**Background**
We run gait training for people with weak legs, in clinics and at home, and build our own equipment. We need a wearable powered exoskeleton for both knees. It reads the wearer's intention to step from our EEG cap and adds part of the torque that the legs lack. Its electronics travel in a backpack. A therapist is always present.

**Goals**
- Each knee gives 17 N m for short peaks and swings at 480°/s.
- Each knee holds out a seated wearer's lower leg, felt as 4 kg at the calf, for a minute.
- The knee moves freely from straight to 105°, and cannot be driven past straight.
- Switched off, the knee resists with less than 1 N m.
- The hips stay unpowered and free: 80° forward, 25° back, 25° outward.
- It fits thighs of 390 to 450 mm from hip to knee.
- It runs for 2 hours at 22.2 V and 50 W on average.
- Wearer and therapist can each stop the motors, even after one electrical fault.

**Constraints**
- At most 7 kg in all, and at most 75 mm from the skin outward at the knee.
- No bare metal that can be touched may reach 48 °C.
- The EEG cap has 16 channels, reference and ground on one 9 mm lead. Motor noise must stay out of its signals.
- Our clamp-on ankle supports need a flat bar, 25 x 6 mm, on each lower leg, with its end adjustable from 330 to 370 mm below the knee.
- Indoor use.
- 20 sets a year, at no more than €9,000 each for parts.
- We are a small machine and printing shop. There is no money for moulds or dies, and one fitter assembles each set with hand tools.

## Design

**What the knee has to do**

The calf strap sits 126 mm below the knee axis. Holding out the lower leg takes 4 x 9.81 x 0.126 = 4.94 N m. The shank unit itself, about 0.6 kg at a similar lever, adds 0.74. So the drive must hold about 5.7 N m for a minute and 17 N m for moments.

At 17 N m the calf strap pushes with 17 / 0.126 = 135 N. If the hip takes nothing, the two thigh straps balance that force. The thigh structure then sees 135 x (0.126 + 0.133) = 35 N m at the lower thigh strap, whatever the length setting.

**17 N m within 75 mm of the skin**

Links, guard and pad already take 20 mm, which leaves 55 for the drive.

- **Direct drive** swings freely. But my motor, with a stack 12 mm long, peaks at 2.9 N m. For 17 N m at the same diameter the stack grows to 12 x 17 / 2.9 = 70 mm. It loses.
- **A small motor with a 50:1 reducer** is flat enough, but multiplies rotor inertia by 2,500 at the knee, and its friction by 50. A switched-off leg would drag. A bought strain-wave set for each knee also eats into the €9,000.
- **A flat outer-rotor motor with one planetary stage inside its stator** multiplies inertia by only 36. I take this one.

The sun has 18 teeth, the three planets 36 and the fixed ring 90, so the ratio is 1 + 90/18 = 6. With 97% efficiency the knee gets 1 x 6 x 0.97 = 5.8 N m rated and 2.9 x 6 x 0.97 = 16.9 N m peak. That is 0.1 short, so I set the driver's peak current 2% above the motor's listed one: 2.96 x 6 x 0.97 = 17.2 N m. At 480°/s the motor turns at 480 rpm, or 50 rad/s. At 1 N m for 9 A that is about 5.6 V of back-EMF, well under 22.2 V.

Each sun tooth in mesh carries 2,960 / (3 x 4.5) = 219 N. On a 6 mm face at module 0.5, with a form factor of 0.31, the root sees about 235 MPa. Case-hardened 16MnCr5 bears that, with a limit of about 430. Its flanks see about 1,170 MPa, against 1,500. The drive is 86 mm across and 45 thick.

**Carrying the shank from one side**

The shank hangs inboard of the drive on a single crossed roller bearing, 30 x 55 x 10. A sideways push of 100 N at the lowest bar end, 378 mm down, gives 38 N m. Over the 42 mm pitch circle that loads the rollers with 2 x 38 / 0.042 = 1.8 kN, against a rating of 8.36. Two ball bearings side by side would need more depth.

The thigh link clamps the bearing's outer ring against the gear case. A 0.2 mm gap between link and case makes the ring take the screws' force. A lip seal on a hard-anodised spacer keeps the grease in.

**Ending the travel**

Two hardened 8 mm rollers in the thigh link run in arc slots of the shank link, at 34 mm radius. The range from 0 to 120° is free. At 0° one roller lands on metal, since a buffer there would let the knee go up to 3° past straight. At 120° the other meets a polyurethane buffer, and 3° later the first lands on metal. The buffer is squeezed by 34 x 0.052 = 1.8 mm of its 10. I estimate 35 N m there, still to be tested. A nylon guard covers the slots on the wearer's side.

**Fitting different legs**

The ankle supports fix a 25 x 6 mm bar for the shank, and I use the same section for the thigh. The bars slide in milled sleeves and are clamped by hand knobs. Their edges are rounded by 0.5 mm, as square ones could cut wearer or therapist. A 3 mm pin in a groove ends the travel.

The thigh adjusts from 380 to 460 mm, and at the longest setting 68 mm of bar is still in the sleeve. Edgewise, 35 N m gives 35,000 / 625 = 56 MPa, which is little for 7075, as it yields near 500. Flatwise, the sideways push of 100 N bends the grooved shank bar harder: 100 x 176 / 134 = 131 MPa at the sleeve's end. The same bar in steel would weigh almost three times as much.

**Hips that stay out of the way**

Each leg hangs from the belt on two plain hinges, one for flexion and one for the sideways swing. A rigid hip frame would block the side step. The hanger's clamp slides along the belt to suit the wearer. Its screws squeeze the 3 mm webbing to 2.4 mm, so the belt needs no holes there.

**Keeping microvolts away from motors**

An EEG amplifier in the backpack would share a box with the motor supply. I put it in its own case on the torso band, 119 mm above the belt that carries the left motor harness, and isolate it from the supply. The cap's lead has 90 mm of slack, and a bowed head takes 70.

**Supply, stopping and heat**

Six 21700 cells hold 22.2 x 5 = 111 Wh, against 100 needed. Battery, boards and computer lie side by side in the front half of the backpack.

The motor rail passes a transistor switch and a relay in series. The therapist's button on the pack and the wearer's hand stop on the band each open both. Only the start button closes them again.

A thermistor in each drive's housing makes the driver lower the current from 41 °C and cut it at 45 °C. The stator is bonded to the aluminium gear case, which leads its heat out.

**Making twenty sets a year**

Even a €10,000 mould would add €500 to each set in its first year, and there is no money for one. So the backpack halves are printed in PETG and painted, and cuffs, blocks and small cases are sintered in PA12. Links and bars are milled from 7075, and housings turned from 6061. Sheet plates, foam and webbing are cut by laser. The shank link is flat with through holes, so one part serves both legs. Gears are hobbed or broached.

Motors, bearings, battery, computer, cap, switches, buckles and plugs are bought.

**Cables across moving joints**

One 6 mm harness for each leg runs under the belt, bows over the hip and follows the thigh to the drive. Only the shank sensor's 3 mm lead crosses the knee. It has 170 mm free and needs 150 at full flexion. One clip holds the harness behind its plug, and another the sensor lead on the shank.

**Assembly and service**

The gear case comes first, with ring, sun shaft and stator. Then follow the rotor, the carrier with its planets, can, driver board and cover, and last the links, bars and cuffs. One screw each of can and cover is out of step, so the fitter cannot turn them wrongly. Four screws open the driver board. The sensor leads unscrew from outside.

**Check against the brief**

- **17 N m peak:** not shown yet. The calculated 17.2 leaves 1% on an assumed efficiency, with the driver's peak current 2% above the motor's listed one. A test must show 17 at the knee, and that the motor bears it; otherwise the stack must grow.
- **4 kg at the calf:** open, as 5.7 of 5.8 N m rests on an estimated weight, with no ankle support fitted. Yours must be weighed and added. I estimate 9 minutes at that torque from cold, and only about 3.8 N m without end, so a minute with the support and a warm drive is to be tested.
- **480°/s:** met by calculation, with 5.6 V of back-EMF against 22.2.
- **Free to 105°:** met, 0 to 120°.
- **Not driven past straight:** met by calculation. The controller drives the leg no further than 3° short of straight, and if it fails, the metal stop holds at 0°. The motor's peak presses the roller there with 17.2 / 0.034 = 506 N, or 506 / (8 x 5.5) = 11.5 MPa on the link, about a fortieth of what it bears. A blow is harder: the strength of stop, gears and rotor pin against it is to be tested at full speed.
- **Under 1 N m switched off:** to be tested; I expect under 0.5.
- **Hips:** met, 90° forward, 30° back and 30° out. The hinges have no stops of their own.
- **Thighs of 390 to 450 mm:** met, 380 to 460.
- **2 hours at 50 W:** to be tested, as the nominal capacity leaves only 11% for losses and ageing. Once the battery gives less than 100 Wh, it must be replaced.
- **Two stops, one fault:** designed in, to be tested.
- **7 kg:** 5.8 by estimate without the battery box, and to be weighed with it.
- **75 mm at the knee:** met, 65 from pad face to cover.
- **48 °C and EEG noise:** to be tested.
- **EEG cap:** met, with 16 electrodes, reference and ground on one 9 mm lead. The software that reads a step from them isn't in the model, and has still to be added and tested.
- **Indoor use:** met, as the pack's open vents need to keep out no rain.
- **Ankle bar:** met, 25 x 6, ending 318 to 378 mm down.
- **€9,000:** not costed, so quotes have to be added up before release. Printed shells, the single gear stage and the shared shank link serve it.
- **No moulds or dies:** met, but the ring gear's special broach is a costly tool too. Wire erosion would do without it, and has to be priced.
- **One fitter with hand tools:** to be tested, as several pins and the crossed roller bearing are pressed in place.

Some weak spots remain. There is no brake, so a stop leaves the knees limp and the therapist must support the wearer. The wearer must therefore walk only in a safety harness on a rolling frame, and this need is missed so far. The frame costs extra and takes room at home, so you have to agree to it. Its straps must be tried with belt, band and pack, and the frame itself with the legs swung out. A hard knock of about 300 N can slip a hanger along the belt, which needs a movable stop beside each clamp; none is drawn so far. Two output dowels only 21 mm apart need careful drilling. The back plate is not grounded and may pass on motor noise, so it must get a ground lead. How the battery would vent inside the pack is untested. It needs a fireproof box that vents away from the wearer, and this too is missed so far. The box's walls, its vent through the pack and its room beside the boards have to be worked out, and tested by setting off a cell; 1.2 kg are left for it.

The model that follows has neither safety harness nor battery box yet. I can release it to you only once both are settled.

design.py (build123d, millimetres) builds the pieces and their assembly, and ends with product, the parts list, where each made piece names the folder of its shop programs. Its other words: bodies: what moves as one, the first standing still; joins: how the copies of a body hold; joints: a tree, each at 0 in the pose drawn; stops: copies that meet at the end of a range; couples: gears, screws, belts and cables; cables: drawn only; order: each copy with the way it comes from, and how far; show: about six seconds of the product at work; stands: false if it is held, hung or bolted down; mounted: what a wall, door or bench holds; bends: pressed aside as the other moves; yearly: how many are made in a year; spec: the ratings, loads, sizes and flows of such a product; drives: what moves each axis; tools: tool points with their payload. Part 1 of 4:

FILE: design.py
"""Wearable knee exoskeleton: two powered knees, a backpack, a waist belt, a torso band and an EEG cap."""

import math

from build123d import *


# ---- Skeleton. On a leg piece z points outboard from the thigh link's outer face, y up the link.
HIP_X, HIP_Y, HIP_Z = 27, 180, 806  # heights count from the tips of the shank bars
THIGH, SHANK = 440, 368  # hip pivot to knee axis; knee axis to the bar's tip
HIP_ANGLE, KNEE_ANGLE = 3, 7
HIP_RANGE, KNEE_RANGE = (-30, 90), (0, 120)  # flexion
SWING_RANGE = (-10, 30)  # the hip's abduction
THIGH_TRAVEL, SHANK_TRAVEL, CUFF_TRAVEL = (-60, 20), (-50, 10), (-30, 30)
UPPER_AT, LOWER_AT, CALF_AT = 337, 133, 126  # strap stations, from the knee axis
SHANK_SET = 13  # the shank bar runs behind the knee axis
PLATE, LINK_GAP = 6, 0.5  # thickness of links and bars; gap between the two links
LEAD_IN = 0.3
SLIP, GLUE, RETAIN = 0.05, 0.04, 0.02  # play on the diameter of a spigot, a bonded seat and a bonded bearing
PIN_PRESS, RACE_PRESS = 0.03, 0.01  # grip on a planet or stop pin, and in the roller bearing's bore
CLAMP_GAP = 0.2  # left between two pieces that clamp a bearing's ring, so that the ring takes the screws' force

# ---- Standard screws: head diameter, head height, key
BUTTON = {2.5: (4.7, 1.4, 1.5), 3: (5.7, 1.65, 2), 4: (7.6, 2.2, 2.5)}  # ISO 7380
CAP = {2: (3.8, 2, 1.5), 2.5: (4.5, 2.5, 2), 3: (5.5, 3, 2.5)}  # ISO 4762
SUNK = {3: (6.72, 1.86, 2), 4: (8.96, 2.48, 2.5)}  # ISO 10642
FLANGED = {3: (5.2, 1.65, 2, 6.9, 0.7)}  # ISO 7380-2, with the flange's diameter and thickness
CLEAR = {2: 2.4, 2.5: 2.9, 3: 3.4, 4: 4.5}
PITCH = {2: 0.4, 2.5: 0.45, 3: 0.5, 4: 0.7, 5: 0.8, 6: 1}
DOWEL, DOWEL_SEAT, INSERT_L = 3, 2.98, 5
PIN_LEAD = 0.5  # a pin's tapered end, which stands on the floor of a blind seat

# ---- Knee drive, outside
DRIVE_D, DRIVE_H, DRIVE_EDGE = 86, 45, 1.5
LIP_H, SEAM_Z = 1.5, 38.4
COVER_SCREW_R, COVER_SEAT_Z = 38.5, 42.3
CAN_SCREW_Z = 4.4
KEYED = (45, 135, 225, 305)  # screws of can and cover: one is out of step, so that each fits one way only
PORTS = {"harness": (86, 18), "thigh": (117, 9.4), "shank": (270, 9.4)}  # angle and width of each opening
SENSOR_PORTS, PORT_Z, PORT_H = ("thigh", "shank"), 37.1, 9
PORT_SEAL_R, PORT_SEAL_T, SQUEEZE = 39.3, 3, 0.4
# Right-angle sockets that lie flat under the driver board: width, height, length, and the radius of the mouth
XT30, XT30_PLUG_L, XT30_PINS_BACK, XT30_LUGS = (14, 5, 15, 34), 16, 13, (5.5, 10)  # Amass XT30PW (2+2)
M5_BODY, M5_COLLAR, M5_D, M5_THREAD = (7, 5, 7, 34.2), (7, 1.5), 5, 4  # M5 x 0.5 to IEC 61076-2-105, four pins; collar and barrel stand on the body's mouth
M5_BARREL_L, M5_PLUG = 13.3, (6.5, 22)  # the barrel reaches through the seal, so that the plug is screwed on from outside
PORT_RIB, PORT_NOTCH, PORT_CORNER = (M5_BODY[3] + M5_COLLAR[1] + 0.1, 38), M5_D + 0.3, 1.4  # a notched rib before the collar takes a pull on the lead

# ---- Planetary stage, 6:1
MODULE, SUN_TEETH, PLANET_TEETH, BACKLASH = 0.5, 18, 36, 0.04
RING_TEETH = SUN_TEETH + 2 * PLANET_TEETH
RATIO = 1 + RING_TEETH / SUN_TEETH
ORBIT = MODULE * (SUN_TEETH + PLANET_TEETH) / 2
PLANET_ANGLES, POST_ANGLES = (90, 210, 330), (30, 150, 270)
PLANET_Z, PLANET_W, FACE_W, PLANET_HUB = 12.15, 7, 6, 11
CAGE = (4, 7, 6.8)  # needle cage K 4 x 7 x 7
NEEDLE_PLAY, PLATE_PLAY = 0.01, 0.03  # a planet's bore is G6; the carrier plate slips over the pins
PIN_L, PIN_FLOOR = 13.8, 8.8  # the pins are pressed home on the floors of their seats
GEAR_Z = (12.2, 19.1)
RING_D, RING_COLLAR = 50, 46.6
RING_PIN, RING_PIN_L, RING_PIN_Z, RING_NOTCH = 3, 4, 21.3, (3.1, 3.4)  # the ring slides in, and its two notches drop over pins in the case
CARRIER_D, CARRIER_FLOOR, CARRIER_TOP, CARRIER_BORE, PLANET_ROOM = 40, 12, 19.3, 16, 20.4
CARRIER_PLATE, POST_R = 3, 15.5
OUTPUT_R, OUTPUT_SCREWS, OUTPUT_DOWELS = 10.5, (30, 150, 210, 330), (90, 270)
OUTPUT_PILOT, OUTPUT_Z, OUTPUT_THREAD, OUTPUT_DOWEL_DEPTH = 10, CLAMP_GAP - PLATE - LINK_GAP, 8, 7

# ---- Bearings: bore, outside, width, and the height of the inboard face
ROLLER, ROLLER_Z, ROLLER_PITCH = (30, 55, 10), -2, 42.1  # crossed rollers
MAIN, MAIN_Z = (6, 13, 5), 23  # 686
PILOT, PILOT_Z, PILOT_FLOAT = (4, 9, 4), 7.5, 0.3  # 684; the shaft floats in it, and is located by the 686
PILOT_PLAY = 0.01  # the shaft's journal slides into the 684's bore
OUTPUT_SEAL = (CARRIER_D, 47, 4)  # lip seal G 40 x 47 x 4: it keeps in the lithium grease of gears and rollers

# ---- Motor and housing
STATOR_ID, STATOR_OD, STACK_Z, STACK, SLOTS, POLES = 54, 71, 10.5, 12, 24, 28
STATOR_SEAT = STATOR_ID - SLIP
YOKE_D, TOOTH_W, END_TURNS, AIR_GAP = 59, 3.4, 2.5, 0.4
ROTOR_ID, ROTOR_OD, ROTOR_TOP = 75, 78, 24.5
DISC_Z, DISC_T, DOME_Z, HUB_TOP = 26.3, 2, 29.4, 36.9
SPOKES, SPOKE_W, WINDOW_R, WINDOW_CORNER = 6, 6, (14, 34), 3.5
SHAFT_END_D, SHAFT_PRESS, SHAFT_TOP, CROSS_PIN_Z, SMALL_PIN = 5, 0.02, 34.7, 32.2, 2
SHAFT_FLAT, HUB_PILOT = 2, 4  # a flat clocks the hub on the shaft, so that their cross holes meet
MAGNET, MAGNET_Z = (6, 2.5), 34.9  # magnetised across its diameter, 1 mm under the encoder chip
CAN_ID, FLANGE_H, WEB_TOP, BOSS_D, BOSS_TOP = 80, 7, 25, 17, 28.8
MOUNT_R, MOUNT_SCREWS, MOUNT_DOWEL_ANGLE, MOUNT_DOWEL_FLOOR = 37, 8, 180, 5
SHELF_Z, SHELF_ID, COVER_ID, COVER_T = 33, 58, 69, 1.4
# The motor's leads dip through a pocket in the flange, run up a groove outside the can, whose wall keeps them from the rotor, and turn in above it.
PHASE_WAY_W, PHASE_WAY_R, PHASE_POCKET_X, PHASE_POCKET_Z, PHASE_WALL_Z = 10, 3.25, 30, 3, (9.5, 29.5)
PHASE_GROOVE_X, PHASE_GROOVE_W, LEAD_COVER_WALL = 41, 14.5, 1
PHASE_D, THERMISTOR_D = 1.8, 0.8
PCB, DRIVER_D, DRIVER_Z, DRIVER_SCREW_R = 1.6, 68, 39.6, 31.4
PHASE_PAD_X, PHASE_PITCH, PHASE_HOLE = 24.5, 4.5, 1.7
THERMISTOR_PAD_X, THERMISTOR_HOLE = 27.3, 0.6
SOCKET_R, POWER_PINS, POWER_HOLE = XT30[3] - XT30_PINS_BACK, (4.5, -0.5), 1.9
HEAT_PAD, HEAT_PAD_X = (14, 36, 2), 15  # the transistors squeeze it by a third
PROBE, PROBE_AT, PROBE_WELL, PROBE_FLOOR = (3, 4.5), (-31.6, 0), 3.3, SHELF_Z + 1  # the case thermistor hangs from the board in a well of the can, in heat paste

# ---- Links and knee stop
NECK_W, NECK_BLEND, LINK_CORNER = 26, 12, 4
LINK_BORE = OUTPUT_SEAL[1]
# Two pins run in slots of the shank link. The whole range is free: at its straight end the hard pin lands on metal at once; at its bent end the soft pin touches a buffer, and the hard one lands after the overrun.
# They are pressed flush with the thigh link's outer face, and are captive between gear case and knee guard
STOP_R, STOP_PIN, STOP_PIN_L, STOP_SLOT = 34, 8, 12, 8.5
SOFT_PIN_ANGLE, HARD_PIN_ANGLE = 90, 270
OVERRUN = 3  # it squeezes a buffer by 18%, which then bears 35 N m and has taken 1 J; the motor's peak puts in 0.9 J
BUFFER_L, BUFFER_W, BUFFER_T, BUFFER_CORNER, BULGE = 10, 11, 5, 1, 1  # its pocket leaves it room to bulge on each side
BUFFER_BY, SLOT_PLAY = math.degrees((STOP_PIN / 2 + BUFFER_L) / STOP_R), math.degrees((STOP_SLOT - STOP_PIN) / 2 / STOP_R)
TOUCH_ANGLES = (SOFT_PIN_ANGLE - KNEE_RANGE[1], SOFT_PIN_ANGLE - KNEE_RANGE[0])
HARD_ANGLES = (HARD_PIN_ANGLE - KNEE_RANGE[1] - OVERRUN + SLOT_PLAY, HARD_PIN_ANGLE - KNEE_RANGE[0] - SLOT_PLAY)
GUARD_T, GUARD_BORE, GUARD_SCREW_R, GUARD_SCREWS, KNEE_PAD_D = 2.5, 30, 22, (90, 210, 330), 76
# P-clips hold the harness behind its plug, and the shank's lead on its link
HARNESS_D, LEAD_D = 6, 3
CLIP_W, CLIP_T, CLIP_GAP, CLIP_BEND, CLIP_HOLE, CLIP_LEG = 10, 1.2, 0.2, 1, 4.4, 8
HARNESS_CLIP_R, LEAD_CLIP_HOLE = 56, (6.5, -64)
STANDOFF_FLATS, STANDOFF_THREAD, HARNESS_STANDOFF, LEAD_STANDOFF = 7, 7, 33, 10  # the bars slide in under both cables

# ---- Strap stations. y runs from the block's middle toward the knob, z from the link's outer face.
BAR_W, BAR_PLAY, BAR_TIP_R = 25, (0.2, 0.4), 10  # play across the milled edges, and over the plate as rolled
BAR_EDGE = 0.5  # the bars' edges are rounded, so that they cut nobody
THIGH_BAR_ENDS, SHANK_BAR_START = (121, 425), -7
GROOVE_W, GROOVE_DEPTH, GUIDE_PIN_Y = 3.5, 3, 15
SLEEVE_W, SLEEVE_H, BLOCK_L, SLEEVE_END = 40, 11, 66, 76
KNOB_Y, KNOB_D, KNOB_BOSS, KNOB_BOSS_H = 63, 28, 13, 15
SLEEVE_SCREW_X, BLOCK_SCREW_Y, END_SCREW_Y = 16.3, 26, 70
BLOCK_KEY = 5  # one screw of a block stands nearer its middle, so that the sensor fits one way round only
BLOCK_W, BLOCK_H, BLOCK_WALL, BLOCK_ROUND, BLOCK_SEAT = 44, 25, 1.7, 4, 23
WAY_X, WAY_W, WAY_H = 10, 6.6, 10  # cable ways through the block
SENSOR, SENSOR_Z, SENSOR_HOLES = (26, 30), 17.4, ((4.6, -2), (-4.6, 11))
CUFF_H, CUFF_T, CUFF_SCREW_Y, PAD_T, KEY_WAY = 70, 4, 28.5, 5, 4  # the pads have ways for the key
CUFF_CORNER, KNEE_CUFF_CORNER = 8, 22  # the shells next to the knee leave 25 mm for a finger at full flexion
PAD_CORNER, KNEE_CUFF_PAD_CORNER = 5, 18
STRAP_W, STRAP_T, STRAP_PINCH = 44, 1.5, 0.2
# Inside radius, straight at each side, the cuff's wrap, and how far the strap's end laps on toward the front.
# The straps are straight tape, drawn square to their bars; on a leg they settle at a slant
UPPER, LOWER, CALF = (82, 40, 20, -45), (63, 40, 24, 65), (54, 24, 30, 100)

# ---- Hip pivot. The origin is on its axis.
EYE_D, EYE_W, EYE_END, EYE_SCREWS = 28, 18, 39, (-22, -33)
BUSH = (8, 10, 15, 15, 1)  # bore, seat, length, flange and its thickness
EYE_BOSS_D, EYE_BOSS_H, HIP_SHOULDER, HIP_WASHER_T = 18, BUSH[2] - BUSH[4] - PLATE, 16, 0.5
HANGER_Z, HANGER_D, HANGER_W, HANGER_T, TONGUE_W = -7.2, 30, 20, 10, 10
SWING_Y, SWING_SEAT = 32, 3.98  # the hinge for the sideways swing: its height and its pin's seat; it runs in two bushes
FLANGED_BUSH_BORE = 4  # shaft diameter
FLANGED_BUSH_OD = 5.5  # housing bore
FLANGED_BUSH_L = 4  # length in all, flange included
FLANGED_BUSH_FLANGE = 9.5  # flange diameter
FLANGED_BUSH_T = 0.75  # flange thickness
FLANGED_BUSH_CH = 0.5  # length of the lead-in outside
FORK_W, FORK_DEPTH, FORK_CORNER = TONGUE_W + 2 * FLANGED_BUSH_T + 0.2, 13, 3.5
# The belt runs through the clamp at a slant. The hip plate stands off the clamp, so that its screws squeeze the webbing by a fifth, onto the lands between three grooves
BELT_WAY, HIP_PLATE_GAP, BITE, BITE_PITCH = (58, 1.8), 0.6, (54, 3.5, 1), 5.5
HIP_PLATE, HIP_PLATE_CORNER, HIP_PLATE_PITCH, HIP_PAD = (40, 78, 3), 14, 67, (48, 86)
BACKING, BACKING_PITCH, BACKING_PAD = (44, 42, 3), 26, (52, 50)

# ---- Backpack. z points backward from the face on the wearer's back, y up.
PACK_X, PACK_Z = 164, HIP_Z + 198
PACK_W, PACK_H, PACK_R, WALL = 290, 296, 80, 2.4
TUB_H, TUB_EDGE, LIP, LIP_PLAY = 57, 6, 4, 0.3
FACE_Z, FACE_INSET = 114, 7
BAND_Y, TOP_FALL, BOTTOM_FALL = (-8, 76), 9, 24  # the upright band between the facets, and their fall
WINDOW, WINDOW_Y, WINDOW_DEPTH, WINDOW_DRAFT = (142, 76, 16), 32, 8, 25
BADGE, BADGE_AT = (58, 74, 11), (104, 35)
KEY_AT, KEY_SCREW_PITCH, KEY_PLATE = (84, 97), 27, (26, 37, 3)
SOCKET_Z, AERIAL_X = 41, 50
FOOT, FOOT_FROM, FOOT_Z = (44, 8, 3), 39, 33  # two rubber strips under the dark half
STOP_Y, CHARGE_Y, SIDE_Z = 40, -40, 28  # on the right wall
STOP_WALL, STOP_PANEL, STOP_RIB = 5, (52, 48), (3, 20)  # thickness, width and height of the wall that takes a blow on the button, and its two ribs
# inside
COLUMNS = [(x * 132, 0) for x in (-1, 1)] + [(x * 82, y * 128) for x in (-1, 1) for y in (-1, 1)]
COLUMN_D, COLUMN_BORE, COLUMN_FLOOR, POST_D, POST_H = 12, 8, 5, 8.5, 10
COLUMN_HOLE, COLUMN_BRIDGE = 4, 0.4  # shank and flange float 0.5 mm each way on a flat seat, as no two shells shrink alike
RIB_PITCH, RIB_H = 68, 12
BATTERY, BATTERY_Y, BATTERY_Z, BATTERY_POST_X = (134, 74, 25), -90, 8.4, 76
POWER, POWER_AT = (130, 80), (0, -2)
CONTROL, CONTROL_AT = (80, 56), (-58, 76)
COMPUTER, COMPUTER_AT, COMPUTER_HOLES = (85, 56), (52, 76), [(x, y) for x in (-39, 19) for y in (-24.5, 24.5)]  # 58 x 49, M2.5
BOARD_EDGE = 4.5
HARNESS_AT, HAND_LEAD_AT, HAND_LEAD_D = (112, -112), (108, -16), 5
VENT, INLETS_X, OUTLET_ANGLES = (4, 26), range(-32, 33, 8), range(8, 49, 8)  # in the bottom wall and the upper right corner, away from the wearer
BACK_PLATE, BACK_PLATE_Y, BACK_SCREW_X, BACK_SCREW_PITCH, BACK_PAD_T = (112, 184, 3), -22, 40, 28, 8
BACK_BOSS_H = 7.6

# ---- Belt and torso band: straight webbing, on its centre line
BELT_T, BELT_PINCH, BELT_BUSH_D = 3, 0.2, 6
BELT_W, BELT_Z = 50, HIP_Z + 121
BELT_Y = HIP_Y + HANGER_Z - HANGER_T + (BELT_WAY[1] - HIP_PLATE_GAP) / 2
BELT_X = PACK_X - BELT_T / 2 + BELT_PINCH / 2
BELT_R, BELT_FLAT, BELT_LEAN = 72, 24, 15  # it leans in over the buttocks, and so falls toward the hips
BELT_SIDE, BELT_FRONT_R = 84, 76
BAND_W, BAND_Z = 50, HIP_Z + 240
BAND_BACK, BAND_R, BAND_TURN, BAND_FLAT, BAND_SIDE_R, BAND_SIDE, BAND_FRONT_R = 57, 70, 57, 60, 72, 62, 100
KEEPER = (10, 66, 8)
HAND_STOP, HAND_STOP_CLIP, HAND_STOP_TURN = (26, 60), (12, 2), 30  # the wearer's stop button clips on the band, before the right arm
HAND_STOP_OUT = BELT_T / 2 + HAND_STOP_CLIP[1] + HAND_STOP[0] / 2
# The webbing runs behind the buckle, round a bar and back on itself. Its tails reach so many degrees round the wearer
BUCKLE_BEHIND, FOLD_RISE, FOLD_R, TAIL_LAP, SEWN_TAIL, PULL_TAIL = 3.7, 12.8, 4.5, 3.2, 8, 40
TAIL_R = BAND_FRONT_R + TAIL_LAP
SIDE_RELEASE_BUCKLE_STRAP = 50  # width of the strap
SIDE_RELEASE_BUCKLE_W = 57  # width
SIDE_RELEASE_BUCKLE_H = 10  # thickness
SIDE_RELEASE_BUCKLE_L = 78  # length, closed
SIDE_RELEASE_BUCKLE_SOCKET = 51  # length of the socket
SIDE_RELEASE_BUCKLE_SLOT = 4.6  # length of a strap slot
SIDE_RELEASE_BUCKLE_BAR = 5  # width of a strap bar
SIDE_RELEASE_BUCKLE_WALL = 1.8  # wall over the prongs
SIDE_RELEASE_BUCKLE_RING = 9  # length of the socket's closed mouth

# ---- EEG amplifier on the band. z points away from the wearer.
AMP, AMP_R, AMP_WALL, AMP_BASE = (58, 50, 21), 4, 1.6, 2
AMP_BOARD, AMP_BOARD_Z, AMP_HOLES = (52, 44), 9.5, [(x * 22.5, y * 18.5) for x in (-1, 1) for y in (-1, 1)]
AMP_PORT, AMP_MOUTH_Y, AMP_SCREW_Z = (18, 8), AMP_BOARD[1] / 2 + 1, AMP_BOARD_Z - 3.4
CAP_LEAD_D, CAP_HOOD, CAP_FLANGE, CAP_SCREW_PITCH, CAP_SCREW_L, CAP_BOSS = 9, (12, 16), (35, 3), 27, 7.5, 7.6  # the cap's plug and what holds it
AMP_PORT_Z, AMP_LEAD_Y, AMP_LEAD_Z, AMP_OUTLET_D = AMP_BOARD_Z + PCB + AMP_PORT[1] / 2, -11.5, AMP_BOARD_Z + PCB + 2.1, 7

# ---- EEG cap
HEAD_AT, HEAD, CAP_T = (2, 0, HIP_Z + 768), (111, 86, 109), 2
# edge of the cap from brow to nape, and the ear opening: x and z from the head's middle
CAP_FRONT, CAP_BACK = [(-125, 14), (-88, 4), (-62, -30), (-47, -64), (-44, -88)], [(-20, -88), (8, -80), (42, -70), (75, -58), (125, -56)]
EAR_AT, EAR, EAR_LEAN = (27, -30), (58, 22), 10
CHIN_AT, CHIN_W = (-33, -80), 20
CHIN_STRAPS = ((94, 22), (72, 56))  # length and fall of the strap before the chin and the one under it
# Sixteen channels, reference and ground in the 10-20 layout, as angles from the crown and from the nose
ELECTRODES = [(0, 0), (36, 0), (36, 180), (72, 180), (36, 90), (36, 270), (48, 42), (48, 318), (48, 138), (48, 222), (25, 45), (25, 315), (25, 135), (25, 225), (72, 160), (72, 200), (18, 180), (54, 0)]


def polar(radius, angle):
    return radius * math.cos(math.radians(angle)), radius * math.sin(math.radians(angle))


def corners(size, edge):
    return [(x * (size[0] / 2 - edge), y * (size[1] / 2 - edge)) for x in (-1, 1) for y in (-1, 1)]


def shifted(points, by):
    return [(x + by[0], y + by[1]) for x, y in points]


def broken(profile):
    """A lathe profile of (diameter, z) or (diameter, z, chamfer) as plain (radius, z) points."""
    plain, out = [Vector(p[0] / 2, p[1]) for p in profile], []
    for k, p in enumerate(profile):
        sides = (plain[k - 1], plain[(k + 1) % len(plain)]) if len(p) > 2 else ()
        out += [plain[k] + (q - plain[k]).normalized() * p[2] for q in sides] or [plain[k]]
    return [(p.X, p.Y) for p in out]


def half_section(profile):
    with BuildSketch(Plane.XZ) as sketch:
        with BuildLine():
            Polyline(broken(profile), close=True)
        make_face()
    return sketch.sketch


def ring_section(bore, outside, z0, z1, edge=LEAD_IN):
    return half_section([(bore, z0, edge), (outside, z0, edge), (outside, z1, edge), (bore, z1, edge)])


def flank(teeth, thicker, inner, outer):
    """Radius and half the tooth's angle along a 20 degree involute."""
    pitch, involute = MODULE * teeth / 2, lambda a: math.tan(a) - a
    base = pitch * math.cos(math.radians(20))
    half = math.pi / 2 / teeth + thicker / 2 / pitch + involute(math.radians(20))
    start = max(inner, base)
    return [(r, math.degrees(half - involute(math.acos(min(base / r, 1))))) for r in (inner, start, (start + outer) / 2, outer)]


def gear_outline(teeth, thicker=-BACKLASH, root=1.25, tip=1, first=0):
    (r0, a0), (r1, a1), (r2, a2), (r3, a3) = flank(teeth, thicker, MODULE * (teeth / 2 - root), MODULE * (teeth / 2 + tip))
    with BuildSketch() as sketch:
        with BuildLine():
            for at in (first + k * 360 / teeth for k in range(teeth)):
                for way in (-1, 1):
                    if r1 > r0:
                        Line(polar(r0, at + way * a0), polar(r1, at + way * a1))
                    ThreePointArc(polar(r1, at + way * a1), polar(r2, at + way * a2), polar(r3, at + way * a3))
                Line(polar(r3, at - a3), polar(r3, at + a3))
                Line(polar(r0, at + a0), polar(r0, at + 360 / teeth - a0))
        make_face()
    return sketch.sketch


def walk(start, heading, steps, aside=0):
    """Start, middle and end of each step of a strap's path, aside to the left. A step is a length, or an angle to the left and a radius."""
    at, out = Vector(start), []
    left = lambda angle: Vector(polar(1, angle + 90))
    for step in steps:
        if isinstance(step, tuple):
            turn, radius = step[0], math.copysign(step[1], step[0])
            centre = at + left(heading) * radius
            out.append([centre - left(heading + turn * f) * (radius - aside) for f in (0, 0.5, 1)])
            heading += turn
            at = centre - left(heading) * radius
        else:
            out.append([at + Vector(polar(step * f, heading)) + left(heading) * aside for f in (0, 0.5, 1)])
            at += Vector(polar(step, heading))
    return out


def ribbon(start, heading, steps, thickness):
    """The section of webbing or foam that follows a path."""
    sides = [walk(start, heading, steps, way * thickness / 2) for way in (-1, 1)]
    with BuildSketch() as sketch:
        with BuildLine():
            for side in sides:
                for step, (a, m, b) in zip(steps, side):
                    ThreePointArc(a, m, b) if isinstance(step, tuple) else Line(a, b)
            Line(sides[0][0][0], sides[1][0][0])
            Line(sides[0][-1][2], sides[1][-1][2])
        make_face()
    return sketch.sketch


def wrap(start, faces):
    """Straight webbing that sets out toward +y and rolls from one leaning face to the next, so that it climbs or falls without a curve in its cut.
    A face is its bearing, its lean, the radius that rolls into it and its length. Gives the steps (a roll: angle, radius, skew), the planes across each roll, and the line on each face."""
    at, along, out, steps, rolls, lines = Vector(start), Vector(0, 1), Vector(1, 0), [], [], []
    for bearing, lean, radius, length in faces:
        facing = Vector(1, 0).rotate(Axis.Y, -lean).rotate(Axis.Z, bearing)
        axis, angle = Axis((0, 0, 0), out.cross(facing)), out.get_angle(facing)
        skew = 90 - along.get_angle(axis.direction)
        climb = axis.direction * radius * math.radians(angle) * math.tan(math.radians(skew))
        spokes = [(k / 6, out.rotate(axis, angle * k / 6)) for k in range(7)]
        rolls.append([Plane(at + (spoke - out) * radius + climb * share, x_dir=spoke, z_dir=axis.direction.cross(spoke)) for share, spoke in spokes])
        along, out = along.rotate(axis, angle), facing
        at = rolls[-1][-1].origin + along * length
        lines.append([Plane(at - along * length * back, x_dir=out, z_dir=along) for back in (1, 0.5, 0)])
        steps += [(angle, radius, skew), length]
    return steps, rolls, lines


# ---- Knee drive: lathe profiles as (diameter, z, chamfer)
ROLLER_TOP, MAIN_TOP, PILOT_TOP = ROLLER_Z + ROLLER[2], MAIN_Z + MAIN[2], PILOT_Z + PILOT[2]
SHANK_LINK_Z = -PLATE - LINK_GAP
CASE_OUTSIDE = [(DRIVE_D, CLAMP_GAP, LEAD_IN), (DRIVE_D, LIP_H), (CAN_ID - SLIP, LIP_H), (CAN_ID - SLIP, FLANGE_H, 0.5), (YOKE_D - 0.5, FLANGE_H), (YOKE_D - 0.5, STACK_Z),
                (STATOR_SEAT, STACK_Z), (STATOR_SEAT, WEB_TOP, 0.5), (BOSS_D, WEB_TOP), (BOSS_D, BOSS_TOP, LEAD_IN)]
CASE_INSIDE = [(ROLLER[1], CLAMP_GAP, 0.5), (ROLLER[1], ROLLER_TOP), (RING_D, ROLLER_TOP, 0.5), (RING_D, MAIN_Z), (MAIN[1] + RETAIN, MAIN_Z, LEAD_IN), (MAIN[1] + RETAIN, MAIN_TOP), (MAIN[1] - 1.5, MAIN_TOP), (MAIN[1] - 1.5, BOSS_TOP)]
CAN_OUTSIDE = [(DRIVE_D, LIP_H, LEAD_IN), (DRIVE_D, SEAM_Z, LEAD_IN), (COVER_ID - SLIP, SEAM_Z), (COVER_ID - SLIP, DRIVER_Z, LEAD_IN)]
CAN_INSIDE = [(CAN_ID, LIP_H, 0.5), (CAN_ID, SHELF_Z), (SHELF_ID, SHELF_Z, LEAD_IN), (SHELF_ID, DRIVER_Z)]
COVER_OUTSIDE = [(DRIVE_D, SEAM_Z, LEAD_IN), (DRIVE_D, DRIVE_H, DRIVE_EDGE), (0, DRIVE_H)]
COVER_INSIDE = [(COVER_ID, SEAM_Z, 0.5), (COVER_ID, DRIVE_H - COVER_T), (0, DRIVE_H - COVER_T)]
HUB_FOOT = STACK_Z + STACK + 0.2
HUB_OUTSIDE = [(ROTOR_ID - GLUE, HUB_FOOT, LEAD_IN), (ROTOR_ID - GLUE, ROTOR_TOP), (ROTOR_OD, ROTOR_TOP), (ROTOR_OD, DISC_Z + DISC_T, 0.5), (BOSS_D + 6, DISC_Z + DISC_T),
               (BOSS_D + 6, DOME_Z + 1.4, 0.5), (2 * MAGNET[0], DOME_Z + 1.4), (2 * MAGNET[0], HUB_TOP, LEAD_IN)]
HUB_INSIDE = [(STATOR_OD + 0.5, HUB_FOOT), (STATOR_OD + 0.5, DISC_Z), (BOSS_D + 2, DISC_Z), (BOSS_D + 2, DOME_Z), (HUB_PILOT, DOME_Z, (SHAFT_END_D - HUB_PILOT) / 2 + LEAD_IN), (HUB_PILOT, MAGNET_Z)]
MAGNET_SEAT = [(MAGNET[0] + 0.1, HUB_TOP, LEAD_IN), (MAGNET[0] + 0.1, MAGNET_Z)]
SUN_D, SUN_NECKS = MODULE * (SUN_TEETH + 2), (5.4, 7.6)
SUN_JOURNAL, SUN_SEAT, SUN_SHOULDER = PILOT[0] - PILOT_PLAY, MAIN[0] - RETAIN, PILOT_TOP + PILOT_FLOAT
SUN_OUTSIDE = [(0, PILOT_Z + 0.2), (SUN_JOURNAL, PILOT_Z + 0.2, LEAD_IN), (SUN_JOURNAL, SUN_SHOULDER), (SUN_NECKS[0], SUN_SHOULDER), (SUN_NECKS[0], GEAR_Z[0]), (SUN_D, GEAR_Z[0], LEAD_IN), (SUN_D, GEAR_Z[1], LEAD_IN),
               (SUN_NECKS[1], GEAR_Z[1]), (SUN_NECKS[1], MAIN_Z), (SUN_SEAT, MAIN_Z), (SUN_SEAT, DOME_Z, 0.2), (SHAFT_END_D + SHAFT_PRESS, DOME_Z), (SHAFT_END_D + SHAFT_PRESS, SHAFT_TOP, LEAD_IN), (0, SHAFT_TOP)]
PLANET_D, TEETH_Z = MODULE * (PLANET_TEETH + 2), ((PLANET_W - FACE_W) / 2, (PLANET_W + FACE_W) / 2)
PLANET_OUTSIDE = [(PLANET_HUB, 0), (PLANET_HUB, TEETH_Z[0]), (PLANET_D, TEETH_Z[0], LEAD_IN), (PLANET_D, TEETH_Z[1], LEAD_IN), (PLANET_HUB, TEETH_Z[1]), (PLANET_HUB, PLANET_W)]
PLANET_BORE = CAGE[1] + NEEDLE_PLAY
PLANET_INSIDE = [(PLANET_BORE, 0, LEAD_IN), (PLANET_BORE, PLANET_W, LEAD_IN)]
RING_BORE, RING_FOOT = MODULE * (RING_TEETH - 2), ROLLER_TOP + CLAMP_GAP  # the roller bearing keeps the ring on its pins
RING_OUTSIDE = [(RING_D - GLUE, RING_FOOT, LEAD_IN), (RING_D - GLUE, MAIN_Z, 0.5)]
RING_INSIDE = [(RING_COLLAR, RING_FOOT), (RING_COLLAR, GEAR_Z[0]), (RING_BORE, GEAR_Z[0], LEAD_IN), (RING_BORE, GEAR_Z[1]), (RING_COLLAR, GEAR_Z[1]), (RING_COLLAR, MAIN_Z)]
PILOT_END = SHANK_LINK_Z - PLATE + 1.5
CARRIER_OUTSIDE = [(0, PILOT_END), (OUTPUT_PILOT - SLIP, PILOT_END, 0.5), (OUTPUT_PILOT - SLIP, OUTPUT_Z), (ROLLER[0] - SLIP, OUTPUT_Z, 0.5), (ROLLER[0] - SLIP, ROLLER_Z), (ROLLER[0] + RACE_PRESS, ROLLER_Z + 0.2),
                   (ROLLER[0] + RACE_PRESS, ROLLER_TOP), (CARRIER_D, ROLLER_TOP, LEAD_IN), (CARRIER_D, CARRIER_TOP, LEAD_IN)]
CARRIER_INSIDE = [(0, PILOT_Z - 1), (PILOT[1] - 2, PILOT_Z - 1), (PILOT[1] - 2, PILOT_Z), (PILOT[1] + RETAIN, PILOT_Z), (PILOT[1] + RETAIN, CARRIER_FLOOR, LEAD_IN), (CARRIER_BORE, CARRIER_FLOOR), (CARRIER_BORE, CARRIER_TOP)]
SPACER_OUTSIDE = [(CARRIER_D, SHANK_LINK_Z, LEAD_IN), (CARRIER_D, ROLLER_Z, LEAD_IN)]
SPACER_INSIDE = [(ROLLER[0], SHANK_LINK_Z, LEAD_IN), (ROLLER[0], ROLLER_Z, LEAD_IN)]

QUARTERS = (45, 135, 225, 315)
MOUNT_HOLES = [polar(MOUNT_R, (k + 0.5) * 360 / MOUNT_SCREWS) for k in range(MOUNT_SCREWS)]
MOUNT_DOWEL = polar(MOUNT_R, MOUNT_DOWEL_ANGLE)
COVER_HOLES = [polar(COVER_SCREW_R, a) for a in KEYED]
DRIVER_HOLES = [polar(DRIVER_SCREW_R, a) for a in QUARTERS]
PLANET_HOLES = [polar(ORBIT, a) for a in PLANET_ANGLES]
POST_HOLES = [polar(POST_R, a) for a in POST_ANGLES]
OUTPUT_HOLES = [polar(OUTPUT_R, a) for a in OUTPUT_SCREWS]
OUTPUT_DOWEL_HOLES = [polar(OUTPUT_R, a) for a in OUTPUT_DOWELS]
RING_PIN_ANGLES, CAN_THREAD, POST_THREAD = (0, 180), 5, 6.5


def radial(angle, radius, z):
    """A place on a round face, with z pointing out of it."""
    return Rot(0, 0, angle) * Pos(radius, 0, z) * Rot(0, 90, 0)


def tapped(d, depth):
    """Profile of a blind tapped hole below z = 0: the thread, then the tap drill's run-out and point."""
    core, floor = d - PITCH[d], depth + 3 * PITCH[d]
    return [(0, 0), (d, 0), (d, -depth), (core, -depth), (core, -floor), (0, -floor - 0.3 * core)]


def tapped_hole(d, depth):
    with BuildPart(mode=Mode.PRIVATE) as hole:
        revolve(half_section(tapped(d, depth)), Axis.Z)
    return hole.part


def phase_pocket():
    with BuildSketch() as pocket:
        with Locations((PHASE_POCKET_X, 0)):
            RectangleRounded(DRIVE_D / 4, PHASE_WAY_W, PHASE_WAY_R, align=(Align.MIN, Align.CENTER))
    return pocket.sketch


def make_gear_case():
    with BuildPart() as case:
        revolve(half_section(CASE_OUTSIDE + CASE_INSIDE[::-1]), Axis.Z)
        for points, d, top in ((MOUNT_HOLES, 3, FLANGE_H), ([MOUNT_DOWEL], DOWEL_SEAT, MOUNT_DOWEL_FLOOR)):
            with Locations(points):
                Cylinder(d / 2, 2 * top, mode=Mode.SUBTRACT)
        hole = tapped_hole(2.5, CAN_THREAD)
        with Locations(*[radial(a, CAN_ID / 2, CAN_SCREW_Z) for a in KEYED]):
            add(hole, mode=Mode.SUBTRACT)
        with Locations(*[radial(a, RING_D / 2, RING_PIN_Z) for a in RING_PIN_ANGLES]):
            Cylinder(RING_PIN / 2, 6, mode=Mode.SUBTRACT)
        extrude(Pos(0, 0, PHASE_POCKET_Z) * phase_pocket(), FLANGE_H, mode=Mode.SUBTRACT)
    return case.part


def port_outline(which):
    with BuildSketch() as ports:
        for angle, width in which:
            with Locations(Rot(0, 0, angle) * Pos((SHELF_ID + DRIVE_D) / 4, 0)):
                Rectangle((DRIVE_D - SHELF_ID) / 2 + 10, width)
    return ports.sketch


PORT_FLOOR, PORT_ROOF = PORT_Z - PORT_H / 2, PORT_Z + PORT_H / 2


def port_room(inner, outer, width):
    with BuildSketch() as room:
        with Locations(((inner + outer) / 2, 0)):
            RectangleRounded(outer - inner, width, PORT_CORNER)
    return room.sketch


def ribbed_port():
    """A sensor's port in the can, along x: the room for the socket, the notch in the rib, and the room for the seal."""
    width, inner, outer = PORTS["shank"][1], SHELF_ID / 2 - 5, DRIVE_D / 2 + 5
    return [port_room(inner, PORT_RIB[0], width), port_room(inner, outer, PORT_NOTCH), port_room(PORT_RIB[1], outer, width)]


def phase_notch():
    """The notch in the can's rim, seen from outside; the can's axis runs along -x."""
    with BuildSketch() as notch:
        RectangleRounded(2 * PHASE_WALL_Z[0], PHASE_WAY_W, PHASE_WAY_R)
    return notch.sketch


def make_motor_can():
    with BuildPart() as can:
        revolve(half_section(CAN_OUTSIDE + CAN_INSIDE[::-1]), Axis.Z)
        with Locations((PHASE_GROOVE_X, 0)):
            Box(DRIVE_D - CAN_ID, PHASE_GROOVE_W, 2 * DRIVE_H, align=(Align.MIN, Align.CENTER, Align.CENTER), mode=Mode.SUBTRACT)
        extrude(radial(0, SHELF_ID / 2, 0) * phase_notch(), DRIVE_D, mode=Mode.SUBTRACT)
        extrude(Pos(0, 0, PHASE_WALL_Z[1]) * port_outline([(0, PHASE_WAY_W)]), DRIVE_H, mode=Mode.SUBTRACT)
        extrude(Pos(0, 0, PORT_FLOOR) * port_outline([PORTS["harness"]]), DRIVE_H, mode=Mode.SUBTRACT)
        for name in SENSOR_PORTS:
            for room in ribbed_port():
                extrude(Rot(0, 0, PORTS[name][0]) * Pos(0, 0, PORT_FLOOR) * room, DRIVE_H, mode=Mode.SUBTRACT)
        with Locations((*PROBE_AT, DRIVER_Z)):
            Hole(PROBE_WELL / 2, DRIVER_Z - PROBE_FLOOR)
        for holes, d in ((COVER_HOLES, 2.5), (DRIVER_HOLES, 2)):
            with BuildSketch(Plane.XY.offset(SHELF_Z)):
                with Locations(holes):
                    Circle(d / 2)
            extrude(amount=DRIVER_Z, mode=Mode.SUBTRACT)
        with Locations(*[radial(a, CAN_ID / 2, CAN_SCREW_Z) for a in KEYED]):
            Cylinder(CLEAR[2.5] / 2, 8, mode=Mode.SUBTRACT)
    return can.part


def make_lead_cover():  # set in silicone over the motor's leads, between gear case and drive cover
    length, room = SEAM_Z - LIP_H - 0.5, PHASE_D + 0.2
    with BuildPart() as cover:
        with Locations((PHASE_GROOVE_X, 0, (LIP_H + SEAM_Z) / 2)):
            Box(room + LEAD_COVER_WALL, PHASE_GROOVE_W - 0.5, length, align=(Align.MIN, Align.CENTER, Align.CENTER))
            fillet(cover.edges().group_by(Axis.X)[-1], LEAD_COVER_WALL)
            Box(2 * room, PHASE_WAY_W, length - 2 * LEAD_COVER_WALL, mode=Mode.SUBTRACT)
    return cover.part


def make_harness_seal():
    with BuildPart() as seal:
        with BuildSketch():
            RectangleRounded(PORT_H + SQUEEZE, PORTS["harness"][1] + SQUEEZE, 0.5)
            RectangleRounded(XT30[1] - SQUEEZE, XT30[0] - SQUEEZE, 0.5, mode=Mode.SUBTRACT)
        extrude(amount=PORT_SEAL_T)
    return seal.part


def make_lead_seal():  # pushed on the socket's barrel before the board goes in
    return flat_plate((PORT_H + 2 * SQUEEZE, PORTS["shank"][1] + 2 * SQUEEZE), 0.5, PORT_SEAL_T, [([(0, 0)], M5_D - SQUEEZE)])


COVER_BORE_D = 5


def make_drive_cover():
    with BuildPart() as cover:
        revolve(half_section(COVER_OUTSIDE + COVER_INSIDE[::-1]), Axis.Z)
        with Locations(Pos(0, 0, DRIVE_H)), Locations(COVER_HOLES):
            CounterBoreHole(CLEAR[2.5] / 2, COVER_BORE_D / 2, DRIVE_H - COVER_SEAT_Z)
        extrude(port_outline(PORTS.values()), PORT_ROOF, mode=Mode.SUBTRACT)
    return cover.part


def spoke_windows():
    with BuildSketch() as windows:
        Circle(WINDOW_R[1])
        Circle(WINDOW_R[0], mode=Mode.SUBTRACT)
        with PolarLocations(WINDOW_R[1] / 2, SPOKES):
            Rectangle(2 * WINDOW_R[1], SPOKE_W, mode=Mode.SUBTRACT)
        fillet([v for v in windows.vertices() if len([e for e in windows.edges() if v in e.vertices()]) == 2], WINDOW_CORNER)
    return windows.sketch


def hub_bore():
    with BuildSketch() as bore:
        Circle(SHAFT_END_D / 2)
        with Locations((0, SHAFT_FLAT + RETAIN)):
            Rectangle(SHAFT_END_D, SHAFT_END_D, align=(Align.CENTER, Align.MIN), mode=Mode.SUBTRACT)
    return bore.sketch


def make_rotor_hub():
    with BuildPart() as hub:
        revolve(half_section(HUB_OUTSIDE + MAGNET_SEAT + HUB_INSIDE[::-1]), Axis.Z)
        extrude(spoke_windows(), HUB_TOP, mode=Mode.SUBTRACT)
        extrude(hub_bore(), HUB_TOP, mode=Mode.SUBTRACT)
        with Locations(radial(0, 0, CROSS_PIN_Z)):
            Cylinder(SMALL_PIN / 2, BOSS_D, mode=Mode.SUBTRACT)
    return hub.part


def make_sun_shaft():
    with BuildPart() as sun:
        revolve(half_section(SUN_OUTSIDE), Axis.Z)
        extrude(gear_outline(SUN_TEETH, tip=1.05), SHAFT_TOP, mode=Mode.INTERSECT)
        with Locations((0, SHAFT_FLAT, DOME_Z)):
            Box(SUN_D, SUN_D, SUN_D, align=(Align.CENTER, Align.MIN, Align.MIN), mode=Mode.SUBTRACT)
        with Locations(radial(0, 0, CROSS_PIN_Z)):
            Cylinder(SMALL_PIN / 2, SUN_D, mode=Mode.SUBTRACT)
    return sun.part


def make_planet():
    with BuildPart() as planet:
        revolve(half_section(PLANET_OUTSIDE + PLANET_INSIDE[::-1]), Axis.Z)
        extrude(gear_outline(PLANET_TEETH, tip=1.05), PLANET_W, mode=Mode.INTERSECT)
    return planet.part


RING_GAPS = dict(teeth=RING_TEETH, thicker=BACKLASH, root=1.1, tip=1.25, first=PLANET_ANGLES[0])


def make_ring_gear():
    with BuildPart() as ring:
        revolve(half_section(RING_OUTSIDE + RING_INSIDE[::-1]), Axis.Z)
        extrude(gear_outline(**RING_GAPS), MAIN_Z, mode=Mode.SUBTRACT)
        with Locations((0, 0, MAIN_Z)):
            Box(2 * RING_D, RING_NOTCH[0], 2 * RING_NOTCH[1], mode=Mode.SUBTRACT)
    return ring.part


def make_carrier():
    with BuildPart() as carrier:
        revolve(half_section(CARRIER_OUTSIDE + CARRIER_INSIDE[::-1]), Axis.Z)
        for z, d in ((CARRIER_FLOOR, PLANET_ROOM), (PIN_FLOOR, CAGE[0] - PIN_PRESS)):
            with BuildSketch(Plane.XY.offset(z)):
                with Locations(PLANET_HOLES):
                    Circle(d / 2)
            extrude(amount=CARRIER_TOP, mode=Mode.SUBTRACT)
        post_hole, output_hole = tapped_hole(3, POST_THREAD), tapped_hole(4, OUTPUT_THREAD)
        with Locations(Pos(0, 0, CARRIER_TOP)), Locations(POST_HOLES):
            add(post_hole, mode=Mode.SUBTRACT)
        with Locations(*[Pos(x, y, OUTPUT_Z) * Rot(180, 0, 0) for x, y in OUTPUT_HOLES]):
            add(output_hole, mode=Mode.SUBTRACT)
        with Locations(Pos(0, 0, OUTPUT_Z)), Locations(OUTPUT_DOWEL_HOLES):
            Cylinder(DOWEL_SEAT / 2, 2 * OUTPUT_DOWEL_DEPTH, mode=Mode.SUBTRACT)
    return carrier.part

def make_carrier_plate():
    with BuildPart() as plate:
        with BuildSketch():
            Circle(CARRIER_D / 2)
            Circle(CARRIER_BORE / 2, mode=Mode.SUBTRACT)
            with Locations(PLANET_HOLES):
                Circle((CAGE[0] + PLATE_PLAY) / 2, mode=Mode.SUBTRACT)
        extrude(amount=CARRIER_PLATE)
        with Locations(Pos(0, 0, CARRIER_PLATE)), Locations(POST_HOLES):
            CounterSinkHole(CLEAR[3] / 2, SUNK[3][0] / 2, counter_sink_angle=90)
    return plate.part


def make_output_spacer():
    with BuildPart() as spacer:
        revolve(half_section(SPACER_OUTSIDE + SPACER_INSIDE[::-1]), Axis.Z)
    return spacer.part


def make_driver_board():
    with BuildPart() as board:
        with BuildSketch():
            Circle(DRIVER_D / 2)
            with Locations(DRIVER_HOLES):
                Circle(1.1, mode=Mode.SUBTRACT)
            with Locations((PHASE_PAD_X, 0)), GridLocations(0, PHASE_PITCH, 1, 3):
                Circle(PHASE_HOLE / 2, mode=Mode.SUBTRACT)
            with Locations(Rot(0, 0, PORTS["harness"][0] - 90)), Locations([(x, SOCKET_R) for x in POWER_PINS]):
                Circle(POWER_HOLE / 2, mode=Mode.SUBTRACT)
        extrude(amount=PCB)
    return board.part


def make_heat_pad():
    with BuildPart() as pad:
        with BuildSketch():
            RectangleRounded(*HEAT_PAD[:2], 1)
        extrude(amount=HEAT_PAD[2])
    return pad.part


def buffer_outline(start, room=0):
    """A piece of the pins' track with square ends, from this angle on."""
    with BuildSketch() as outline:
        Circle(STOP_R + BUFFER_W / 2 + room)
        Circle(STOP_R - BUFFER_W / 2 - room, mode=Mode.SUBTRACT)
        Polygon((0, 0), polar(DRIVE_D, start), polar(DRIVE_D, start + BUFFER_BY), align=None, mode=Mode.INTERSECT)
        fillet(outline.vertices(), BUFFER_CORNER + room)
    return outline.sketch


def make_buffer():
    with BuildPart() as buffer:
        with BuildSketch():
            add(buffer_outline(0))
            with Locations((STOP_R, 0)):  # its hollow nose takes the pin
                Circle(STOP_PIN / 2, mode=Mode.SUBTRACT)
                Rectangle(2 * BUFFER_W, STOP_PIN / 2, mode=Mode.SUBTRACT)
        extrude(amount=BUFFER_T)
    return buffer.part


# ---- Links, bars and strap stations
def sleeve_holes(long=True):
    return [(x * SLEEVE_SCREW_X, y) for x in (-1, 1) for y in (-BLOCK_SCREW_Y, BLOCK_SCREW_Y, END_SCREW_Y)[:2 + long]]


CUFF_HOLES = [(0, -CUFF_SCREW_Y), (0, CUFF_SCREW_Y)]
BLOCK_HOLES = [(0, -BLOCK_SCREW_Y), (0, BLOCK_SCREW_Y - BLOCK_KEY)]
on_thigh = lambda points: [(x, LOWER_AT + y) for x, y in points]
on_shank = lambda points: [(SHANK_SET - x, -CALF_AT - y) for x, y in points]


def link_outline(hub, place, neck_from):
    """A round hub, a neck, and the seat of a sleeve."""
    start, neck = -BLOCK_L / 2, -BLOCK_L / 2 - 10
    seat = place([(-NECK_W / 2, neck), (-SLEEVE_W / 2, start), (-SLEEVE_W / 2, SLEEVE_END), (SLEEVE_W / 2, SLEEVE_END), (SLEEVE_W / 2, start), (NECK_W / 2, neck)])
    with BuildSketch() as outline:
        with BuildLine():
            Polyline(neck_from[0], *seat, neck_from[1], close=True)
        make_face()
        Circle(hub / 2)
        near = lambda points: [v for v in outline.vertices() if any(math.dist((v.X, v.Y), p) < 0.01 for p in points)]
        roots = [v for v in outline.vertices() if abs(math.hypot(v.X, v.Y) - hub / 2) < 0.01 and v.Y * seat[0][1] > 10]
        fillet(roots + near([seat[0], seat[5]]), NECK_BLEND)
        fillet(near(seat[1:5]), LINK_CORNER)
    return outline.sketch


def thigh_outline():
    return link_outline(DRIVE_D, on_thigh, [(-NECK_W / 2, 0), (NECK_W / 2, 0)])


def shank_outline():
    return link_outline(DRIVE_D, on_shank, [(NECK_W / 2 - SHANK_SET, 0), (-NECK_W / 2 - SHANK_SET, 0)])


def arc_slot(radius, start, sweep, width):
    with BuildSketch() as slot:
        with BuildLine(mode=Mode.PRIVATE) as line:
            CenterArc((0, 0), radius, start, sweep)
        SlotArc(line.edge(), width)
    return slot.sketch


STOP_SLOTS = {"cushioned": TOUCH_ANGLES, "hard": HARD_ANGLES}
BUFFER_POCKETS = {"flexion": TOUCH_ANGLES[0] - BUFFER_BY}
STOP_HOLES = [polar(STOP_R, a) for a in (SOFT_PIN_ANGLE, HARD_PIN_ANGLE)]
GUARD_HOLES = [polar(GUARD_SCREW_R, a) for a in GUARD_SCREWS]
clip_reach = lambda d: d / 2 + CLIP_LEG  # from the cable to the screw
HARNESS_CLIP_HOLE = tuple(Vector(HARNESS_CLIP_R, clip_reach(HARNESS_D)).rotate(Axis.Z, PORTS["harness"][0]))[:2]


def stop_slot(angles):
    return arc_slot(STOP_R, angles[0], angles[1] - angles[0], STOP_SLOT)


def station_holes(place, long=True):
    """Tapped holes for sleeve and cuff, and the seat of the pin that ends the bar's travel."""
    with BuildSketch() as holes:
        for points, d in ((sleeve_holes(long), 3), (CUFF_HOLES, 4), ([(0, GUIDE_PIN_Y)], DOWEL_SEAT)):
            with Locations(place(points)):
                Circle(d / 2)
    return holes.sketch


ROLLER_RECESS = -ROLLER_Z


def make_thigh_link():
    """Carries the drive, and clamps the outer ring of its crossed roller bearing."""
    with BuildPart() as link:
        extrude(thigh_outline(), PLATE, dir=(0, 0, -1))
        extrude(station_holes(on_thigh), PLATE, dir=(0, 0, -1), mode=Mode.SUBTRACT)
        revolve(half_section([(0, 0), (ROLLER[1] + 2 * LEAD_IN, 0), (ROLLER[1], -LEAD_IN), (ROLLER[1], -ROLLER_RECESS), (LINK_BORE, -ROLLER_RECESS, LEAD_IN), (LINK_BORE, -PLATE), (0, -PLATE)]), Axis.Z, mode=Mode.SUBTRACT)
        with Locations(*[Pos(x, y, -PLATE) * Rot(180, 0, 0) for x, y in MOUNT_HOLES]):
            CounterSinkHole(CLEAR[3] / 2, SUNK[3][0] / 2, counter_sink_angle=90)
        for points, d in (([MOUNT_DOWEL], DOWEL), ([HARNESS_CLIP_HOLE], 4)):
            with Locations(points):
                Hole(d / 2)
        with Locations(*[Pos(x, y, -PLATE) * Rot(180, 0, 0) for x, y in STOP_HOLES]):
            CounterSinkHole((STOP_PIN - PIN_PRESS) / 2, STOP_PIN / 2 + LEAD_IN, counter_sink_angle=90)
    return link.part


def make_shank_link():
    """Flat, so that it serves the other leg turned over."""
    with BuildPart() as link:
        extrude(shank_outline(), PLATE / 2, both=True)
        extrude(station_holes(on_shank), PLATE / 2, both=True, mode=Mode.SUBTRACT)
        for points, d in (([(0, 0)], OUTPUT_PILOT), (OUTPUT_HOLES, CLEAR[4]), (OUTPUT_DOWEL_HOLES, DOWEL), (GUARD_HOLES, 3), ([LEAD_CLIP_HOLE], 4)):
            with Locations(points):
                Hole(d / 2)
        for angles in STOP_SLOTS.values():
            extrude(stop_slot(angles), PLATE, both=True, mode=Mode.SUBTRACT)
        for start in BUFFER_POCKETS.values():
            extrude(buffer_outline(start, BULGE), PLATE, both=True, mode=Mode.SUBTRACT)
        chamfer([e for e in link.edges().filter_by(GeomType.CIRCLE) if abs(e.radius - OUTPUT_PILOT / 2) < 0.01], LEAD_IN)
    return link.part


def make_knee_guard():  # closes the stop slots, and keeps screw heads and warm metal off the knee
    with BuildPart() as guard:
        revolve(ring_section(GUARD_BORE, DRIVE_D, 0, GUARD_T, 0.5), Axis.Z)
        with Locations(Pos(0, 0, GUARD_T)), Locations(GUARD_HOLES):
            CounterSinkHole(CLEAR[3] / 2, SUNK[3][0] / 2, counter_sink_angle=90)
    return guard.part


def make_knee_pad():
    with BuildPart() as foam:
        with BuildSketch():
            Circle(KNEE_PAD_D / 2)
            Circle(GUARD_BORE / 2, mode=Mode.SUBTRACT)
            with Locations(GUARD_HOLES):
                Circle(KEY_WAY / 2, mode=Mode.SUBTRACT)
        extrude(amount=PAD_T)
    return foam.part


def make_cuff_plate():
    with BuildPart() as plate:
        with BuildSketch():
            RectangleRounded(SLEEVE_W, BLOCK_L, LINK_CORNER)
            add(station_holes(list, long=False), mode=Mode.SUBTRACT)
        extrude(amount=-PLATE)
    return plate.part


# grooves in the bars: the two ends of the pin's path
THIGH_GROOVES = [[LOWER_AT + GUIDE_PIN_Y - t for t in THIGH_TRAVEL], [UPPER_AT + GUIDE_PIN_Y + t for t in CUFF_TRAVEL]]
SHANK_GROOVES = [[GUIDE_PIN_Y - t for t in SHANK_TRAVEL]]
SHANK_BAR_ENDS = (SHANK_BAR_START, SHANK - CALF_AT)
EYE_HOLES = [(0, y) for y in EYE_SCREWS]


def bar_outline(ends, radii):
    with BuildSketch() as outline:
        with Locations((0, sum(ends) / 2)):
            Rectangle(BAR_W, ends[1] - ends[0])
        fillet(outline.vertices().group_by(Axis.Y)[0], radii[0])
        fillet(outline.vertices().group_by(Axis.Y)[-1], radii[1])
    return outline.sketch


def groove_outline(grooves):
    with BuildSketch() as outline:
        for a, b in grooves:
            with Locations((0, (a + b) / 2)):
                SlotOverall(abs(b - a) + DOWEL, GROOVE_W, rotation=90)
    return outline.sketch


def make_thigh_bar():
    with BuildPart() as bar:
        extrude(bar_outline(THIGH_BAR_ENDS, (LINK_CORNER, LINK_CORNER)), PLATE)
        fillet(bar.edges().group_by(Axis.Z)[0] + bar.edges().group_by(Axis.Z)[-1], BAR_EDGE)
        extrude(groove_outline(THIGH_GROOVES), GROOVE_DEPTH, mode=Mode.SUBTRACT)
        with Locations(shifted(EYE_HOLES, (0, THIGH))):
            Hole(CLEAR[4] / 2)
    return bar.part


def make_shank_bar():
    with BuildPart() as bar:
        extrude(bar_outline(SHANK_BAR_ENDS, (LINK_CORNER, BAR_TIP_R)), PLATE)
        fillet(bar.edges().group_by(Axis.Z)[0] + bar.edges().group_by(Axis.Z)[-1], BAR_EDGE)
        extrude(groove_outline(SHANK_GROOVES), GROOVE_DEPTH, mode=Mode.SUBTRACT)
    return bar.part


CHANNEL_W, CHANNEL_H, CLAMP_SCREW = BAR_W + BAR_PLAY[0], PLATE + BAR_PLAY[1], 5


def sleeve_outline(long):
    end = SLEEVE_END if long else BLOCK_L / 2
    with BuildSketch() as outline:
        with Locations((0, (end - BLOCK_L / 2) / 2)):
            RectangleRounded(SLEEVE_W, end + BLOCK_L / 2, LINK_CORNER)
    return outline.sketch


def sleeve(long):
    """A channel over the bar, with a tapped boss for the screw that clamps it."""
    boss = (0, KNOB_Y if long else 0)
    with BuildPart() as channel:
        extrude(sleeve_outline(long), SLEEVE_H)
        with BuildSketch():
            with Locations(boss):
                Circle(KNOB_BOSS / 2)
        extrude(amount=KNOB_BOSS_H)
        Box(CHANNEL_W, 4 * BLOCK_L, 2 * CHANNEL_H, mode=Mode.SUBTRACT)
        for points, d in ((sleeve_holes(long), CLEAR[3]), (BLOCK_HOLES, 3), ([boss], CLAMP_SCREW)):
            with Locations(points):
                Hole(d / 2)
    return channel.part


def make_sleeve():
    return sleeve(True)


def make_cuff_clamp():
    return sleeve(False)


def make_block():
    """The lid over a strap station: it hides the harness and holds the inertial sensor."""
    inside, roof = BLOCK_W - 2 * BLOCK_WALL, BLOCK_H - BLOCK_WALL
    with BuildPart() as block:
        with Locations((0, 0, -PLATE + 0.5)):
            Box(BLOCK_W, BLOCK_L, BLOCK_H + PLATE - 0.5, align=(Align.CENTER, Align.CENTER, Align.MIN))
        fillet(block.edges().group_by(Axis.Z)[-1] + block.edges().filter_by(Axis.Z), BLOCK_ROUND)
        with BuildPart(mode=Mode.SUBTRACT) as room:
            Box(inside, BLOCK_L - 2 * BLOCK_WALL, 2 * roof)
            fillet(room.edges(), BLOCK_ROUND - BLOCK_WALL)
        Box(inside, 2 * BLOCK_L, 2 * SLEEVE_H, mode=Mode.SUBTRACT)
        with BuildSketch(Plane.XZ):
            with Locations((-WAY_X, SLEEVE_H), (WAY_X, SLEEVE_H)):
                SlotOverall(2 * WAY_H, WAY_W, rotation=90)
        extrude(amount=BLOCK_L, both=True, mode=Mode.SUBTRACT)
        for points, d, z in ((BLOCK_HOLES, 9, SLEEVE_H), (SENSOR_HOLES, 5.2, SENSOR_Z + PCB)):
            with BuildSketch(Plane.XY.offset(z)):
                with Locations(*points):
                    Circle(d / 2)
            extrude(amount=BLOCK_H - 1 - z)
        with Locations(Pos(0, 0, BLOCK_H)):
            with Locations(BLOCK_HOLES):
                CounterBoreHole(CLEAR[3] / 2, 3.1, BLOCK_H - BLOCK_SEAT)
            Hole(1.7)  # for the sensor's lamp, or for the key that frees the upper cuff
        with Locations(Pos(0, 0, SENSOR_Z + PCB)), Locations(*SENSOR_HOLES):
            Cylinder(0.85, 10, mode=Mode.SUBTRACT)
    return block.part


def bare_board(size, holes, d):
    with BuildPart() as board:
        with BuildSketch():
            RectangleRounded(*size, 2)
            with Locations(*holes):
                Circle(d / 2, mode=Mode.SUBTRACT)
        extrude(amount=PCB)
    return board.part


def make_sensor_board():
    return bare_board(SENSOR, SENSOR_HOLES, 2.4)


# Cuffs, pads and straps: y points from the link's inner face into the leg, z up.
def cuff_path(station, depth, wrap=0):
    """Start, heading and steps of a line that runs at this depth inside the strap's outer face."""
    radius, straight, angle, *_ = station
    bend = (angle + wrap, radius + STRAP_T - depth)
    start = Vector(-straight / 2, radius + STRAP_T - STRAP_PINCH / 2) + Vector(polar(bend[1], 270 - bend[0]))
    return start, -bend[0], [bend, straight, bend]
